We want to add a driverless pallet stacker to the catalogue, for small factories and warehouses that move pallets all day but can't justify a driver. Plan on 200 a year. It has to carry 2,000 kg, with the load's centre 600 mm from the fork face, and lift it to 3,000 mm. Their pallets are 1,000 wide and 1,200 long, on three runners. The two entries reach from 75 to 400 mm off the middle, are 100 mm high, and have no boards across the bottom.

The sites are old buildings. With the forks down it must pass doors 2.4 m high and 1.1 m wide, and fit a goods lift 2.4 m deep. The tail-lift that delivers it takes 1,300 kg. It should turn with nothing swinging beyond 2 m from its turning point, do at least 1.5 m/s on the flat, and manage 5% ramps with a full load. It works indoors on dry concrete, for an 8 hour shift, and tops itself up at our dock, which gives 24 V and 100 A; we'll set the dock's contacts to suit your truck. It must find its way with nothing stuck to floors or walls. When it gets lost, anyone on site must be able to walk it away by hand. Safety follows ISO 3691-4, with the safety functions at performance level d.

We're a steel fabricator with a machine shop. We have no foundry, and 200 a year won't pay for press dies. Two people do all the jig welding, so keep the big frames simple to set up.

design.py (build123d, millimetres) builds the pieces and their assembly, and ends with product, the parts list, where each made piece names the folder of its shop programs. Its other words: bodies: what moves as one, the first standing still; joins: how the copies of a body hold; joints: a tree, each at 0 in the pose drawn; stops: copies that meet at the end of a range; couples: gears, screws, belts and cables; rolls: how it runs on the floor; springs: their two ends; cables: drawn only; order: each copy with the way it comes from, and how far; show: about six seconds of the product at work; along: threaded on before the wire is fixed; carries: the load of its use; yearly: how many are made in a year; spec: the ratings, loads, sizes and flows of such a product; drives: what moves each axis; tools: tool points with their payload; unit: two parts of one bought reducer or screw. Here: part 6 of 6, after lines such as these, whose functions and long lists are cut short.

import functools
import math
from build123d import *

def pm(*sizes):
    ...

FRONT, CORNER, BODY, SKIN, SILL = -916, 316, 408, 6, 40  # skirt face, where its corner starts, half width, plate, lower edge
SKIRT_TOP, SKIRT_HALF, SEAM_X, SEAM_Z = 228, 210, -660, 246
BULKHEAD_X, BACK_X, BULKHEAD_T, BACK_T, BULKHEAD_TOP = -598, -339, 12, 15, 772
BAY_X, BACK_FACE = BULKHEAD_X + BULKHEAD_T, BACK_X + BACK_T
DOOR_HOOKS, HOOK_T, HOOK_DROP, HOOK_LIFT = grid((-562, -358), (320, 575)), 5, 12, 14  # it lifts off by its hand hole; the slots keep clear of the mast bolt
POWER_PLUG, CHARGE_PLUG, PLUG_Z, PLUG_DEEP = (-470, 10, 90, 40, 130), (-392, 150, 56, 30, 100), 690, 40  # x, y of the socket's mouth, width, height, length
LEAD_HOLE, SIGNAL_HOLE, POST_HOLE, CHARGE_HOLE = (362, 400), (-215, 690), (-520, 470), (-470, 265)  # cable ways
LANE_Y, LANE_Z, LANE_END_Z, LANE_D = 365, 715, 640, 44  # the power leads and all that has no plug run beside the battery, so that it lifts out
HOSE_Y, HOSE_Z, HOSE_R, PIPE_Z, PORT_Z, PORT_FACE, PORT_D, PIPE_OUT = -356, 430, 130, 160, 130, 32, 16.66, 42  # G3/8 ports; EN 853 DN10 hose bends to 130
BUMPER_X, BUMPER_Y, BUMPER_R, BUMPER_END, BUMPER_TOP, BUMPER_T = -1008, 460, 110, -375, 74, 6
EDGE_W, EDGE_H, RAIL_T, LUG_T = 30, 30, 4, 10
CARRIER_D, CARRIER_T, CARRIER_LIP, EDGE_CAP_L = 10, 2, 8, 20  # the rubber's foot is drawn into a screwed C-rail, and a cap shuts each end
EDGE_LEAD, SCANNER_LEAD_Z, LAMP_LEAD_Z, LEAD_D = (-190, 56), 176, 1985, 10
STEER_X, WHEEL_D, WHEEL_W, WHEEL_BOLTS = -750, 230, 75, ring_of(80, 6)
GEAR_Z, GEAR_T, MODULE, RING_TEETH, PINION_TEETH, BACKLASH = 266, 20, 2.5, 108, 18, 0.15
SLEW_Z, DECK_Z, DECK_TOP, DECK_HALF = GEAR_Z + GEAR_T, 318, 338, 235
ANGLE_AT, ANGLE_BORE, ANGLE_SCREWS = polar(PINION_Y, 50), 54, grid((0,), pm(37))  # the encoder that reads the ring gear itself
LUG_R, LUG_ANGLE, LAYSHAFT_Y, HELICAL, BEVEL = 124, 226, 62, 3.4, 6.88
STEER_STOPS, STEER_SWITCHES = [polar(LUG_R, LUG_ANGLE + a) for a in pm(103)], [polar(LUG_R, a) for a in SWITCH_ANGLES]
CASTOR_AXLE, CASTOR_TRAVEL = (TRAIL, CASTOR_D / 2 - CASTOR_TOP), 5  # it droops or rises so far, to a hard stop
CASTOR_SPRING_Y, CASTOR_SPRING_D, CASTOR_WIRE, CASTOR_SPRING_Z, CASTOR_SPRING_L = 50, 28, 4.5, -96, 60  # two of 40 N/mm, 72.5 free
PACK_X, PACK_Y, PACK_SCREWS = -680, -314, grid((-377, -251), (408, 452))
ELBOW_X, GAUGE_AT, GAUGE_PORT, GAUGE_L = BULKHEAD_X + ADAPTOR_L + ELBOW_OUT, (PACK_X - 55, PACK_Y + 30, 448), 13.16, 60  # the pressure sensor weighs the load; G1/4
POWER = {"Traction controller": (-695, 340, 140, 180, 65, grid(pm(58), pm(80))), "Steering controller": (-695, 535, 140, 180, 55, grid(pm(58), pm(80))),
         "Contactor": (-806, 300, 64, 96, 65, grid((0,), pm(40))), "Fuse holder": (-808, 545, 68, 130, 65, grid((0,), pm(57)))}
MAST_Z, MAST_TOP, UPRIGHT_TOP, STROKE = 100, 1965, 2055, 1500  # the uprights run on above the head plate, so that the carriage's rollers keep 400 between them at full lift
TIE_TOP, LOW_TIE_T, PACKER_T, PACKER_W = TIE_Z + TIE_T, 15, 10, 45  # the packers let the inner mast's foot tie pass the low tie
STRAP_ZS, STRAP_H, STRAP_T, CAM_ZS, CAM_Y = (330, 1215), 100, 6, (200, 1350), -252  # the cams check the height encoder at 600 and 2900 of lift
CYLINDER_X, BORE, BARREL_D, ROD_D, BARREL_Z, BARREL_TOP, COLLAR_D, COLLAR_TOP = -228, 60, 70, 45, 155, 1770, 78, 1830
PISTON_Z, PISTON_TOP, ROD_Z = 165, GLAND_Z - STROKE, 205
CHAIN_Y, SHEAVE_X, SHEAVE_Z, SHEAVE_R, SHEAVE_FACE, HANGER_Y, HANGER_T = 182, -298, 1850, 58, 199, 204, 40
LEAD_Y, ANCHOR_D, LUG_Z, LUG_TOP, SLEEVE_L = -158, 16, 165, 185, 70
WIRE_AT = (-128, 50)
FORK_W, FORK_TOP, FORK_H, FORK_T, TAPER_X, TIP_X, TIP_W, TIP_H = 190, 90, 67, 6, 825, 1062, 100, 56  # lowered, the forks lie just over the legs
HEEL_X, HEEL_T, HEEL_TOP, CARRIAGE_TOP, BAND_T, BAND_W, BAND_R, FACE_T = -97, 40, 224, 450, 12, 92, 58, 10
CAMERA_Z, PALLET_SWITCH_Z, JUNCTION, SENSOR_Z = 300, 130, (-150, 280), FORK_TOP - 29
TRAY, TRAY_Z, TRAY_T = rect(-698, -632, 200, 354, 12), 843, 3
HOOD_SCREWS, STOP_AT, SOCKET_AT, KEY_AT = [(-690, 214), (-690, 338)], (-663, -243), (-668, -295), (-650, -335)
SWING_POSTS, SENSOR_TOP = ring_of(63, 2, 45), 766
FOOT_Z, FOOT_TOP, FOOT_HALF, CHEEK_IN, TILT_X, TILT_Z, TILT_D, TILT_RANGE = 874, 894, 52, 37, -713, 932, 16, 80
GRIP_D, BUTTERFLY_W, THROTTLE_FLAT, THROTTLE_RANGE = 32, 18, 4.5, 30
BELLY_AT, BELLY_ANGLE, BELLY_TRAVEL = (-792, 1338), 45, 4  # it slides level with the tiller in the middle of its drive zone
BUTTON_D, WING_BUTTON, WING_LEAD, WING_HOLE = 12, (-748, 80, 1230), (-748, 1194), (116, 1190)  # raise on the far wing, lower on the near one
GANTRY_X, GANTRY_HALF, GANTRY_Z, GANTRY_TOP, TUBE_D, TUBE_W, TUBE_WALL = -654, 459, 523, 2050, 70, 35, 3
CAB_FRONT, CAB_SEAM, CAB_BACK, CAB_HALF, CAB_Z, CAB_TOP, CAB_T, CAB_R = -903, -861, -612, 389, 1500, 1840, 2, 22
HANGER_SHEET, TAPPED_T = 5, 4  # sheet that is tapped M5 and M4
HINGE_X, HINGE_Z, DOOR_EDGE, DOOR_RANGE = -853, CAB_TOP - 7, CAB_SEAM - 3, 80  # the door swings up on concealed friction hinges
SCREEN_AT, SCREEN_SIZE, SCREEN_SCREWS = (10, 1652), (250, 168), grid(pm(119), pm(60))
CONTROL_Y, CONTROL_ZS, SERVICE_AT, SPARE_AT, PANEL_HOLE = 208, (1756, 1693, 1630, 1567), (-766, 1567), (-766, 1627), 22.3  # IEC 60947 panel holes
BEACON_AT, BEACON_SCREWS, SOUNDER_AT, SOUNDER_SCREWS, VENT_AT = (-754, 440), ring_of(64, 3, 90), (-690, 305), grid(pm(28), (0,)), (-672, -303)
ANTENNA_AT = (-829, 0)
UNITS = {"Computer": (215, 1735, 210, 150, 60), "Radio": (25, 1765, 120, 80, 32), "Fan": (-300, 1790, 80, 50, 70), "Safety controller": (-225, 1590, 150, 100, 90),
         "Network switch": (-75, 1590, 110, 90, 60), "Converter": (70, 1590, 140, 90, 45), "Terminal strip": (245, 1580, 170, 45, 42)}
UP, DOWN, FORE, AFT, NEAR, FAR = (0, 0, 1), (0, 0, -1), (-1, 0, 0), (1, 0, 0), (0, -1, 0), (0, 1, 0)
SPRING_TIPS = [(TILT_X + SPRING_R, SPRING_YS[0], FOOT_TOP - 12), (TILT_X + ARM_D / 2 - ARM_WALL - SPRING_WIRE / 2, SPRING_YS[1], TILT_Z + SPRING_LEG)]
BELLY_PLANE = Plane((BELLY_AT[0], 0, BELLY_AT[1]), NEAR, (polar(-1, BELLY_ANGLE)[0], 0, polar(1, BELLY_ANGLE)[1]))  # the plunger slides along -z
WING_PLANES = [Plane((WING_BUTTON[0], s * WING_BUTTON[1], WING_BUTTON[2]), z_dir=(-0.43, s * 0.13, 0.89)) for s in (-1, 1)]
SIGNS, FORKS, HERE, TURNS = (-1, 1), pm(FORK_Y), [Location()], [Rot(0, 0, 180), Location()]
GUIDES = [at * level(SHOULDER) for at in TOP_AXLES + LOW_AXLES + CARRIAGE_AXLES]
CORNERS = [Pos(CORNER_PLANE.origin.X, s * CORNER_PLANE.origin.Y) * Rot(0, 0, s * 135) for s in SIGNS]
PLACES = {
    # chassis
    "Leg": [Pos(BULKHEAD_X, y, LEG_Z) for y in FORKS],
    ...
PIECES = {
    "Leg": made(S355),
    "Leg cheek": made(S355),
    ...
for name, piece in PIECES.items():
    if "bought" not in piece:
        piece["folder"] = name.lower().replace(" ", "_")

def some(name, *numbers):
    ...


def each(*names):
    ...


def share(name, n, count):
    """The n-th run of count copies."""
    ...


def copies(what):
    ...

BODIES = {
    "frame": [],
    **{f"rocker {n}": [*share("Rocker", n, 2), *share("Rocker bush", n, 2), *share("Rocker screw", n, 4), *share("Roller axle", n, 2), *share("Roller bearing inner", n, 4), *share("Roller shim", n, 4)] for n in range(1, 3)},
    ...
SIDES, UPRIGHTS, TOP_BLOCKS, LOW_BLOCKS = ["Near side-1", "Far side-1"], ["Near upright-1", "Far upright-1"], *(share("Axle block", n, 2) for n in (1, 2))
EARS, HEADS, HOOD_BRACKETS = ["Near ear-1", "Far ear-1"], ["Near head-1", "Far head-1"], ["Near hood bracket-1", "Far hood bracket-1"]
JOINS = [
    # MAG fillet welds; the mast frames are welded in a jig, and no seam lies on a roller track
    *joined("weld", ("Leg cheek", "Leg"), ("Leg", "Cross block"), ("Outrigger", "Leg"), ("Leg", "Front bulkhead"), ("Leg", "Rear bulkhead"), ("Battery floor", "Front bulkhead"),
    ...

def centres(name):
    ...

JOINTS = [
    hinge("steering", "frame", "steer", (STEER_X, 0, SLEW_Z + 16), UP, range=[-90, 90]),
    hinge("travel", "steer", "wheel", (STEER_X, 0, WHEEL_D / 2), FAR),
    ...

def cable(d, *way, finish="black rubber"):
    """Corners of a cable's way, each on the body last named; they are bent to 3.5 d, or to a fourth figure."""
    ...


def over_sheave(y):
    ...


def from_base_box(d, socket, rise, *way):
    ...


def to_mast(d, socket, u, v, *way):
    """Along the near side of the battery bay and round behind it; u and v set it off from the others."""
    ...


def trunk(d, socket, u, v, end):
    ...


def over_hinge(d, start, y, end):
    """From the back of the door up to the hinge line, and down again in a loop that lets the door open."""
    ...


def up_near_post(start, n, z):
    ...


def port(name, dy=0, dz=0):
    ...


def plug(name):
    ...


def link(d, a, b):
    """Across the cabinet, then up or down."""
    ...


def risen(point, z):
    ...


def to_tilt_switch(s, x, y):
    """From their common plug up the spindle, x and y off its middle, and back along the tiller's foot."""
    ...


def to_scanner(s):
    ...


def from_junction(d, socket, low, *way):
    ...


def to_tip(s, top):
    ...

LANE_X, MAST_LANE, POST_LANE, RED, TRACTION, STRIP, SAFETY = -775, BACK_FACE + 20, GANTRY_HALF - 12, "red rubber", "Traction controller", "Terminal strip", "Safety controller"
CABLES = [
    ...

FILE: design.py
    # from the base box to the cabinet: signal trunk, coil cable, logic supply, Ethernet
    trunk(12, -1, 0, 7, port(SAFETY, -35, 30)), trunk(9, 23, -11.5, 4, plug("J3")), trunk(8, 22, 11, 4, port(STRIP, 15)), trunk(6, 21, 0, -4, port("Network switch", -10, 25)),
    # from the base box to the chassis
    from_base_box(8, 19, 572, (-622, -100, 572), (-622, 200, 572), (-622, 200, 656), (-630, 335, 656), (-630, 335, 395), (-630, 301, 395)),  # traction controller
    cable(6, (-760, 301, 395), (-760, 335, 395), (-760, 335, 590), (-760, 291, 590)),  # CAN to the steering controller
    *[from_base_box(5, socket, z, (-852, -130, z), (-852, 200, z), (-860, 270, low), (-837, 270, low)) for socket, z, low in ((5, 500, 410), (6, 515, 300))],  # contactors
    from_base_box(6, 7, 628, (STEER_X, -70, 628), (STEER_X, -29, 628)),  # motor encoder
    from_base_box(5, 11, 590, (STEER_X + 19, -61, 590)),  # brake
    from_base_box(4, 3, 465, (-848, -110, 465), *risen((STEER_X + STEER_SWITCHES[0][0], STEER_SWITCHES[0][1], DECK_TOP + 22), 465)[::-1]),
    from_base_box(4, 15, 465, *risen((STEER_X + STEER_SWITCHES[1][0], STEER_SWITCHES[1][1], DECK_TOP + 22), 465)[::-1]),
    from_base_box(5, 18, 478, (-635, -100, 478), *risen((STEER_X + ANGLE_AT[0], ANGLE_AT[1], DECK_TOP + 64), 478)[::-1]),  # angle encoder
    from_base_box(5, 4, 580, *risen((PACK_X - 95, PACK_Y - 22, 449), 580)[::-1]),  # lowering valve
    from_base_box(5, 20, GAUGE_AT[2], (-710, -245, GAUGE_AT[2]), (-825, -245, GAUGE_AT[2]), (-825, *GAUGE_AT[1:]), (GAUGE_AT[0] - GAUGE_L, *GAUGE_AT[1:])),  # pressure sensor
    from_base_box(6, 1, 475, (-845, -215, 475), (-845, -215, SCANNER_LEAD_Z), *to_scanner(0)),
    from_base_box(6, 2, 485, (-862, -155, 485), (-862, 225, 485), (-875, 260, SCANNER_LEAD_Z), *to_scanner(1)),
    from_base_box(4, 0, 462, (-865, -203, 462), (-890, EDGE_LEAD[0], 250), (-890, *EDGE_LEAD), (BUMPER_X - CARRIER_T - 2.6, *EDGE_LEAD)),
    from_base_box(6, 14, 680, (STEER_X, 0, 680), (STEER_X, 0, 770), "turret", (STEER_X, 0, FOOT_TOP + 4), "tiller", (TILT_X - 8, 0, 990), (TILT_X, 0, 1200), (-745, 0, 1274)),
    to_tilt_switch(-1, -5, -1), to_tilt_switch(1, -2, 4.6),
    from_base_box(4, 10, 676, (STEER_X, -75, 676), (STEER_X, -75, SENSOR_TOP - 8), (STEER_X, -38, SENSOR_TOP - 8)),
    *[from_base_box(6, socket, z, (*at, z), (*at, TRAY_Z + 2 - depth)) for socket, z, at, depth in ((9, 750, STOP_AT, 45), (8, 738, SOCKET_AT, 34))],
    from_base_box(6, 17, SIGNAL_HOLE[1], (BULKHEAD_X - 40, *SIGNAL_HOLE), (-430, *SIGNAL_HOLE), (-430, SIGNAL_HOLE[0], 652)),  # battery management, on a plug
    to_mast(5, 12, 0, -9, (BACK_FACE + 5, WIRE_AT[1], LANE_END_Z - 9), *[(x, WIRE_AT[1], 127) for x in (BACK_FACE + 5, -150)], (-150, WIRE_AT[1], 106)),  # draw-wire encoder
    to_mast(5, 13, 6, 0, (-312, -144, LANE_END_Z), (-312, -144, TIE_TOP + 10), (-312, CAM_Y + 19, TIE_TOP + 10)),  # lift limit switch
    to_mast(7, 16, -2, 8, (-312, LEAD_Y, LANE_END_Z + 8), (-312, LEAD_Y, TIE_TOP + 6), (SHEAVE_X - SHEAVE_R, LEAD_Y, TIE_TOP + 50), (SHEAVE_X - SHEAVE_R, LEAD_Y, TIE_TOP + 75), *over_sheave(LEAD_Y),
            (SHEAVE_X + SHEAVE_R, LEAD_Y, 290), (-FACE_T - 30, LEAD_Y, 290)),
    # on the carriage and in the tiller head
    from_junction(5, 3, 172, (-25, -35, 172), (-25, -35, CAMERA_Z - 15)),
    from_junction(4, 1, PALLET_SWITCH_Z, (-25, -29, PALLET_SWITCH_Z)),
    from_junction(4, 0, 175, *to_tip(-1, 120)), from_junction(4, 2, 158, *to_tip(1, 158)),
    *[cable(2.5, "tiller", *(tuple(plane.from_local_coords((0, 0, z))) for z in (-12, -24)), *((WING_LEAD[0], s * y, WING_LEAD[1]) for y in (56, 14)), (WING_LEAD[0], s * 14, 1274)) for s, plane in zip(SIGNS, WING_PLANES)],
    # gantry and cabinet
    cable(6, *up_near_post(port("Network switch", -30, 25), 1, 2024), (GANTRY_X + 4, 0, GANTRY_TOP)),
    cable(5, *up_near_post(port(STRIP, -65, 12), -1, 2031), (GANTRY_X - 4, 0, LAMP_LEAD_Z), (-778, 0, LAMP_LEAD_Z)),
    cable(4, port(STRIP, 65, 12), (SPARE_AT[0], 310, 1592), (SPARE_AT[0], 310, SPARE_AT[1]), (SPARE_AT[0], BEACON_AT[1], SPARE_AT[1]), (*BEACON_AT, 1750), (*BEACON_AT, CAB_TOP + TAPPED_T)),
    cable(4, port(STRIP, 65, -12), (LANE_X, 310, 1568), (LANE_X, SOUNDER_AT[1], 1821), (*SOUNDER_AT, 1821), (*SOUNDER_AT, CAB_TOP)),
    cable(4, (*ANTENNA_AT, CAB_TOP - 12), (*ANTENNA_AT, UNITS["Radio"][1]), port("Radio", -25)),
    *[link(6, port(STRIP, y, z), end) for y, z, end in ((-65, -12, port("Converter", 0, -20)), (-50, 12, port("Computer", 0, -50)), (-50, -12, port(SAFETY, 40, -30)),
                                                        (-35, 12, port("Radio", 25)), (-35, -12, port("Network switch", 30, -25)), (-20, 12, port("Fan")), (-20, -12, plug("J1")))],
    *[link(6, port("Network switch", y, z), end) for y, z, end in ((30, 25, port("Computer", -70, -50)), (10, 25, port("Radio", 0, -25)), (-30, -25, port(SAFETY, 10, 0)))],
    link(8, port(SAFETY, 0, 30), plug("J2")),
    over_hinge(8, (CAB_FRONT + 36, SCREEN_AT[0] + 60, SCREEN_AT[1]), SCREEN_AT[0] + 60, port("Computer", -50, -20)),
    *[over_hinge(5, (CAB_FRONT + 34, CONTROL_Y, z), CONTROL_Y - 12 * n, end)  # selector, reset button, USB socket, key switch
      for n, (z, end) in enumerate(zip(CONTROL_ZS, (port(SAFETY, 50, 0), port(SAFETY, 50, 12), port("Computer", 56, -30), port(SAFETY, 50, 24))))],
    *[cable(5, (SERVICE_AT[0], s * (CAB_HALF - 34), SERVICE_AT[1]), (SERVICE_AT[0], -75 + 8 * s, SERVICE_AT[1]), port("Network switch", 8 * s, -23)) for s in SIGNS],
]


def put(what, way=None, travel=60):
    """Steps that bring copies in from one side; by default each along its own axis, "out" from its own side of the truck."""
    steps = {}
    for copy in copies(what):
        name, _, n = copy.rpartition("-")
        if way is None or way == "out":
            at = PLACES[name][int(n) - 1]
            own = at.z_axis.direction if way is None else NEAR if copy.startswith("Near") or (not copy.startswith("Far") and int(n) % 2) else FAR
        steps.setdefault(tuple(round(c, 4) + 0 for c in (own if way is None or way == "out" else way)), []).append(copy)
    return [{"put": names, "from": list(key), "travel": travel} for key, names in steps.items()]


def first(*what):
    return [{"put": [copy for w in what for copy in copies(w)]}]


def group(name, way, travel, *steps):
    """Builds the steps aside and brings them in as one; without a way, travel is a path of several moves."""
    return [{"group": name, "steps": [s for step in steps for s in step]}, {"put": ["@" + name], **({"from": list(way), "travel": travel} if way else {"path": travel})}]


def anchors(name, before, travel):
    return [s for n in (1, 2) for s in group(f"{name.lower()} {n}", UP, travel, first(f"{name}-{n}"), put(f"Anchor lock nut-{before + n}", DOWN, 160))]


def roller_set(n):
    rings = [[f"Roller bearing {r}-{k}" for r in ("outer", "inner")] for k in (2 * n - 1, 2 * n)]
    return [*first(f"Load roller-{n}"), *put(rings[0], NEAR, 20), *put(rings[1], FAR, 20), *put(f"Roller axle-{n}", FAR, 100), *put(share("Roller shim", n, 2), "out", 20)]


def rocker(n, way):
    return group(f"bushed rocker {n}", way, 20, first(f"Rocker-{n}"), put(f"Rocker bush-{n}", way, 20))


def guide_roller(*numbers):
    return [s for n in numbers for s in put([f"Guide roller inner-{n}", f"Guide roller outer-{n}"], None, 25) + put(f"Thrust pad-{n}", None, 15)]


def panel_controls(names, nuts, way=None):
    return [*put(names, way), *put(some("Panel nut", *nuts), None, 45)]


INNER_WAY = [[0, 0, -82], [300, 0, 0]]  # set low, the inner mast passes under the top rollers and its own pass under the outer mast
ORDER = [
    *first("Leg"), *put("Leg cheek", "out", 30), *put("Cross block", UP), *put("Outrigger", "out"), *put("Saddle", UP), *put("Front bulkhead", UP), *put("Rear bulkhead", UP), *put("Battery floor", UP, 720),
    *put("Castor shelf", FORE), *put(SIDES, "out", 220), *put("Front skirt", FORE), *put("Post pad", "out"), *put(share("Bumper lug", 1, 3), DOWN), *put(share("Bumper lug", 2, 3), DOWN),
    *[s for n in (1, 2) for s in group(f"rocker {n}", DOWN, 80, roller_set(2 * n - 1), rocker(2 * n - 1, NEAR), group(f"roller {2 * n}", FAR, 100, roller_set(2 * n)), rocker(2 * n, FAR), put(share("Rocker screw", n, 4)))],
    *put("Pivot shim", UP, 50), *put("Rocker pivot", "out", 170), *put("Pivot circlip", None, 10), *put("Rocker stop", None, 40), *[s for n in (3, 2, 1) for s in put(share("Castor shim", n, 4), DOWN, 180)],
    *[s for n in (1, 2) for s in put([f"Castor {k}-{n}" for k in ("top", "fork", "axle", "wheel")] + share("Castor spring", n, 2), DOWN, 180)], *put("Castor screw"),
    *group("drive unit", UP, 900,
           first("Gearbox case", "Gearbox input", "Gearbox layshaft", "Gearbox output"), put("Drive wheel", NEAR, 90), put("Wheel bolt"), put("Ring gear", UP), put("Steering lug"),
           put(each("Slewing inner", "Slewing outer"), UP), put("Slewing inner screw"),
           group("drive bracket", UP, 60, first("Drive deck"), put("Drive back", AFT), put("Drive gusset", UP), put("Steering switch"), put("Switch nut"), put("Steering stop", UP)), put("Slewing outer screw"),
           put(each("Motor stator", "Motor rotor"), UP, 80), put("Motor screw"), put(each("Brake body", "Brake disc"), UP, 80), put("Brake screw"), put(each("Encoder body", "Encoder disc"), UP), put("Encoder screw")),
    *put("Drive bolt"),
    *group("steering drive", UP, 300, first("Steering motor", "Steering shaft"), put("Pinion", DOWN, 30), put("Pinion washer", DOWN), put("Pinion screw")), *put("Steering motor screw"),
    *put(each("Angle encoder", "Angle gear"), UP, 300), *put("Angle encoder screw"), *put("Base box", UP), *put("Base box screw"), *group("pump", None, [[-20, 0, 0], [0, 0, 660]], first("Pump pack"), put("Pressure sensor")), *put("Pump pack screw"),
    *put("Port adaptor"), *put(each("Port elbow", "Bulkhead elbow")), *put("Bulkhead nut"),
    *group("power panel", UP, 620, first("Heat plate"), put(each(*POWER)), put("Power screw")), *put("Heat plate screw"),
    *group("tiller column", UP, 260, first("Column"), put("Column back", AFT), put("Column web", DOWN, 130), put("Cowl nut"), put("Spindle housing", UP, 90),
           *[put([f"Spindle bearing {r}-{n}" for r in ("outer", "inner")], None, 20) for n in (1, 2)], put("Spindle", UP, 140), put("Swing collar", DOWN), put("Collar screw"), put("Swing pin", UP, 25),
           put("Swing post", DOWN), put(each("Swing sensor", "Swing rotor"), DOWN), put("Swing sensor screw")), *put("Column bolt"),
    *put("Wire encoder", AFT), *put("Wire encoder screw"), *put(HOOD_BRACKETS, UP, 120), *put("Hood bracket screw"),
    *put(each("Lead grommet", "Signal grommet", "Trunk grommet"), AFT, 20), *put("Wall grommet", FAR, 15), *put("Scanner grommet", None, 15),
    *put("Small grommet-1", FORE, 15), *put("Back grommet", FORE, 25),
    *group("cylinder", UP, 60, first("Barrel"), put("Cylinder foot", DOWN), put("Cylinder collar", UP),
           group("ram", UP, 1660, first("Piston"), put("Guide ring", DOWN), put("Piston seal", DOWN), put("Piston rod", UP), put("Piston screw")),
           group("gland", UP, 200, first("Gland"), put("Rod bush", UP), put("Wiper", UP)), put("Port seal"), put("Burst valve")), *put("Clamp washer-3"), *put("Foot screw", None, 70),
    *group("mast", UP, 1900,
           first(UPRIGHTS), put("Top tie", FORE), put("Tie packer", FORE), put("Low tie", FORE), put(EARS, "out", 130), put("Mast lug", FORE),
           *[group(f"trunnion {n}", way, 60, first(f"Trunnion pad-{n}"), put(f"Trunnion-{n}")) for n, way in ((1, NEAR), (2, FAR))],
           put(TOP_BLOCKS), put("Top axle"), guide_roller(1, 2), put("Trough", AFT, 10), put("Trough screw-2"),
           group("inner mast", None, INNER_WAY,
                 first("Inner upright"), put("Head plate", FORE), put("Mast strap", FORE, 120), put("Foot tie", FORE), put("Switch cam", FORE),
                 *[group(f"low stub {n}", way, 60, first(f"Axle block-{n + 2}"), put(f"Low axle-{n}")) for n, way in ((1, NEAR), (2, FAR))],
                 put("Sheave hanger", DOWN), put("Sheave axle", None, 50), guide_roller(3, 4), put("Rod socket", DOWN), put("Socket screw"),
                 group("carriage", DOWN, 700, first("Heel beam"), put("Fork", AFT), put("Fork doubler", DOWN), put("Heel doubler", DOWN), put("Fork conduit", AFT, 420), put("Fork tip", AFT), put("Fork nose", AFT),
                       put("Roller plate", UP, 150), put("Carriage beam", UP), put("Face plate", AFT), put("Carriage band", UP, 400), put("Carriage axle"), put("Chain lug", FORE), put("Wire tab", FORE),
                       put("Fork grommet", UP, 15), put("Tip sensor", FORE, 15), put("Pallet switch", UP, 110), put(each("Camera", "Junction box"), FORE, 260), put("Face screw"),
                       guide_roller(*range(5, len(GUIDES) + 1)), anchors("Carriage anchor", 2, 70), put(some("Anchor nut", 5, 6), DOWN), put(some("Anchor nut", 7, 8), DOWN))),
           put("Cylinder stay", FORE, 220), put("Stay screw"), [{"put": each("Limit switch"), "path": [[0, 130, 0], [-150, 0, 0]]}], put("Limit switch screw"),
           anchors("Mast anchor", 0, 150), put("Anchor sleeve", DOWN, 120), put(some("Anchor nut", 1, 2), DOWN), put(some("Anchor nut", 3, 4), DOWN),
           *[group(f"sheave {n}", way, 50, first(f"Sheave-{n}"), put([f"Sheave bearing {r}-{n}" for r in ("outer", "inner")], back), put(f"Sheave circlip-{n}", back, 10))
             for n, way, back in ((1, FAR, NEAR), (2, NEAR, FAR))],
           put(some("Clamp washer", 1, 2)), put("Axle screw")),
    *put("Saddle cap", UP), *put("Cap washer"), *put("Cap bolt"), *put("Mast bolt"), *put("Rod screw"), *put("Trough screw-1"),
    *put("Cowl", (-0.28, 0, 0.96), 260), *group("turret", UP, 30, first("Tiller foot"), put("Tiller cheek", UP), put("Tiller rim", UP), put("Tilt switch", UP, 100), put("Tilt switch screw")),
    *put("Tiller foot screw"), *put(each("Tiller spring", "Spring arbor"), UP),
    *group("tiller", UP, 120, first("Tiller arm"), put("Tilt cam", "out", 10), put("Tilt bush"),
           group("far grip", FAR, 60, first("Far loop"), put("Tiller button-2", None, 15), put(share("Loop insert", 2, 4), NEAR), put(HEADS[1], NEAR), put(share("Loop washer", 2, 4)), put(share("Loop screw", 2, 4)), put("Butterfly-2", UP, 60)),
           put(each("Throttle", "Throttle shaft", "Belly button"), NEAR, 120),
           group("near grip", NEAR, 90, first("Near loop"), put("Tiller button-1", None, 15), put(share("Loop insert", 1, 4), FAR), put(HEADS[0], FAR), put(share("Loop washer", 1, 4)), put(share("Loop screw", 1, 4)), put("Butterfly-1", UP, 60)),
           put("Head screw"), put("Throttle screw"), put("Butterfly screw"), put("Tiller button-3", None, 20), put("Belly cap", tuple(BELLY_PLANE.z_dir)), put("Belly screw")),
    *put("Tilt shim", UP), *put("Tilt pin", NEAR, 110), *put("Tilt stop", NEAR, 110), *put("Tilt cap"),
    *group("gantry", UP, 900, first("Top bar"), put("Post", "out"), put("Low bar", FORE, 80), put("Post foot", DOWN, 150), put("Cabinet hanger", FORE, 80), put("Lidar box", DOWN), put("Lidar box wall", UP, 110),
           put(each("Lidar base", "Lidar dome"), UP), put("Lidar screw", None, 110), put("Lidar plate", UP), put("Lidar plate screw"), put("Lamp bracket", FORE), put("Lamp bracket screw"), put("Lamp grommet", FORE, 15),
           put(each("Lamp", "Lamp lens"), FORE, 80), put("Lamp screw"),
           group("cabinet", FORE, 120, first("Cabinet shell"), put("Cabinet side", "out"), put("Beacon plate", UP), put("Panel standoff", AFT), put("Sounder", UP), put("Sounder screw"), put("Antenna", UP), put("Antenna nut"),
                 put(each("Beacon base", "Beacon lens"), UP), put("Beacon screw"), put("Side grommet", "out", 10)), put("Cabinet screw"), put("Post grommet-1", FAR, 15), put("Post grommet-2", NEAR, 15),
           group("panel", FORE, 300, first("Panel"), put("Board standoff", AFT), put(each(*UNITS)), put("Unit screw"), put("Stop board"), put("Board screw")), put("Panel screw"), panel_controls("Service socket", (8, 9)),
           group("door", FORE, 80, first("Cabinet door"), put("Door cap", AFT), put("Door tab", AFT), *[put([f"Door hinge-{n}", f"Door leaf-{n}"], DOWN) for n in (1, 2)], put(share("Strap screw", 1, 6)),
                 put(each("Screen", "Screen glass"), FORE), put("Screen screw"),
                 panel_controls(each("Selector", "Push button", "Door socket", "Door key switch"), (4, 5, 6, 7))), put(share("Strap screw", 2, 6)), put("Door screw")),
    *put("Post washer"), *put("Post bolt"),
    *group("bumper", None, [[0, 0, EDGE_H], [-750, 0, 0]], first("Bumper plate"), put(each("Bumper rail", "Bumper gusset"), DOWN), put("Edge carrier", UP), put("Carrier screw"), put("Small grommet-2", AFT, 15),
           [{"put": each("Safety edge"), "along": "Edge carrier-1"}], put("Edge cap", AFT, 30), put("Edge cap screw", None, 20)), *put("Bumper screw"),
    *[s for n, at in enumerate(CORNERS, 1) for s in group(f"guard {n}", tuple(at.x_axis.direction), 60, first(f"Scanner bracket-{n}"), put(f"Scanner visor-{n}", UP), put(f"Scanner hoop-{n}", DOWN),
                                                           put([f"Scanner body-{n}", f"Scanner window-{n}"], DOWN, 110), put(share("Scanner screw", n, 4)))],
    *put("Guard screw"), *put(each("Charge block", "Plus contact", "Minus contact"), FAR), *put("Charge block screw"),
    # battery, lid and hood go on last, and come off with tiller and gantry in place
    {"put": ["Battery-1"], "path": [[0, 0, 780], [0, -800, 0]]}, *put("Battery screw"), *[{"put": [copy], "path": [[0, PLUG_DEEP + 4, 0], [0, 0, 220]]} for copy in each("Battery plug", "Charge plug")],
    *put(each("Near lid bracket", "Far lid bracket"), UP),
    {"put": each("Lid bracket screw"), "path": [[-160, 0, 0], [0, 0, 150]]}, *put("Lid", UP, 100), *put("Lid washer"), *put("Lid screw"),
    *group("battery door", None, [[0, 0, HOOK_DROP + 1], [0, -40, 0]], first("Battery door"), put("Door hook", FAR)),

    {"group": "hood", "steps": [*first("Hood"), *put(each("Vent tray", "Switch tray"), DOWN), *put("Inset")]},
    {"put": ["@hood"], "turn": {"at": [FRONT + SKIN, 0, SEAM_Z], "axis": NEAR, "angle": 9}, "path": [[0, 0, 40], [-450, 0, 0]]}, *put("Cowl screw"),
    *group("switch plate", UP, 60, first("Switch plate"), panel_controls(["Stop button-1", "Key switch-1", "Panel socket-1"], (1, 2, 3))), *put("Hood screw"),
]

product = {
    "name": "Autonomous pallet stacker",
    "yearly": 200,
    "pieces": PIECES,
    "bodies": BODIES,
    "joins": JOINS,
    "joints": JOINTS,
    "stops": [
        {"joint": "lift", "at": 0, "between": ["Piston-1", "Cylinder foot-1"]}, {"joint": "lift", "at": STROKE, "between": ["Piston-1", "Gland-1"]},
        {"joint": "forks", "at": STROKE, "between": ["Roller plate-1", "Head plate-1"]}, {"joint": "forks", "at": 0, "between": ["Heel beam-1", "Leg-1"]},
        {"joint": "tiller tilt", "at": 0, "between": ["Tiller arm-1", "Tilt stop-1"]}, {"joint": "tiller tilt", "at": TILT_RANGE, "between": ["Tiller arm-1", "Tilt stop-2"]},
        *[{"joint": "tiller swing", "at": at, "between": ["Swing pin-1", "Spindle housing-1"]} for at in pm(90)],
        *[{"joint": "throttle", "at": at, "between": ["Throttle shaft-1", "Throttle-1"]} for at in pm(THROTTLE_RANGE)],
        *[{"joint": "belly button", "at": at, "between": ["Belly button-1", "Throttle-1"]} for at in (0, BELLY_TRAVEL)],
        *[{"joint": "door", "at": at, "between": ["Door leaf-1", "Door hinge-1"]} for at in (0, DOOR_RANGE)],
        {"joint": "battery door", "at": 0, "between": ["Door hook-1", "Near side-1"]},
        *[{"joint": f"castor spring {n}", "at": at, "between": [f"Castor axle-{n}", f"Castor fork-{n}"]} for n in (1, 2) for at in pm(CASTOR_TRAVEL)],
    ],
    "couples": [
        {"follows": "layshaft", "drive": "travel", "ratio": -BEVEL, "between": ["Gearbox layshaft-1", "Gearbox output-1"], "unit": True},
        {"follows": "motor", "drive": "layshaft", "ratio": -HELICAL, "between": ["Gearbox input-1", "Gearbox layshaft-1"], "unit": True},  # the steering angle adds to this
        {"follows": "pinion", "drive": "steering", "ratio": -RING_TEETH / PINION_TEETH, "between": ["Pinion-1", "Ring gear-1"]},
        {"follows": "angle gear", "drive": "steering", "ratio": -RING_TEETH / PINION_TEETH, "between": ["Angle gear-1", "Ring gear-1"]},
        {"follows": "forks", "drive": "lift", "ratio": 1, "cable": True},
    ],
    "drives": [
        # 1.5 kW at 3300 rpm through 23.4:1; 400 W at 3000 rpm through 50:1 and 6:1; 60 bore at 163 bar working and 185 bar relief
        # the lift has no brake of its own: its check and lowering valves hold the load
        {"joint": "travel", "by": ["Motor stator-1", "Motor rotor-1"], "rated": 95, "peak": 330, "speed": 846, "brake": True, "with": "steering"},
        {"joint": "steering", "by": ["Steering motor-1", "Steering shaft-1"], "rated": 320, "peak": 640, "speed": 60},
        {"joint": "lift", "by": ["Barrel-1", "Piston-1"], "rated": 46000, "peak": 52300, "speed": 55, "brake": True},
    ],
    "tools": [{"on": "Heel beam-1", "at": [600, 0, FORK_TOP], "payload_kg": 2000}],
    "rolls": {"along": [1, 0, 0], "driven_by": "travel",
              "wheels": [["travel", "Drive wheel-1"], *[[f"load roller {n}", f"Load roller-{n}"] for n in (1, 2, 3, 4)], *[[f"castor wheel {n}", f"Castor wheel-{n}"] for n in (1, 2)]]},
    "springs": [{"copy": "Tiller spring-1", "from": ["turret", list(SPRING_TIPS[0])], "to": ["tiller", list(SPRING_TIPS[1])]},
                *[{"copy": f"Castor spring-{n}", "from": [f"castor axle {(n + 1) // 2}", list(at)], "to": [f"castor {(n + 1) // 2}", [at.X, at.Y, at.Z + CASTOR_SPRING_L]]} for n, at in centres("Castor spring")]],
    "cables": CABLES,
    "order": ORDER,
    "show": [
        {"move": {"travel": 500}, "seconds": 1.5}, {"move": {"lift": STROKE}, "seconds": 2.5}, {"move": {"lift": 100}, "seconds": 1.5}, {"move": {"travel": 0}, "seconds": 1},
        {"move": {"steering": 70, "tiller swing": 45, "tiller tilt": 55}, "seconds": 1}, {"move": {"steering": 0, "tiller swing": 0, "tiller tilt": 0, "lift": 0}, "seconds": 1},
    ],
    "carries": [{"on": each("Fork"), "newtons": 19620}],
    # width over the safety edge, which nothing passes; height over the lidar, the gantry's is 2050; for open pallets 1000 wide
    "spec": {"size": [2100, 980, 2105], "grams": 1123000, "volts": 24, "watts": 4900, "run_hours": 8,
             # from the burst valve's mouth to the room under the piston, at the relief pressure
             "flows": [{"of": "hydraulic oil", "bar": 185, "in": [CYLINDER_X - 16, 0, PORT_Z], "out": [CYLINDER_X, 0, PISTON_Z + STROKE / 4], "open": {"lift": STROKE / 2}, "bore": 8}]},
}
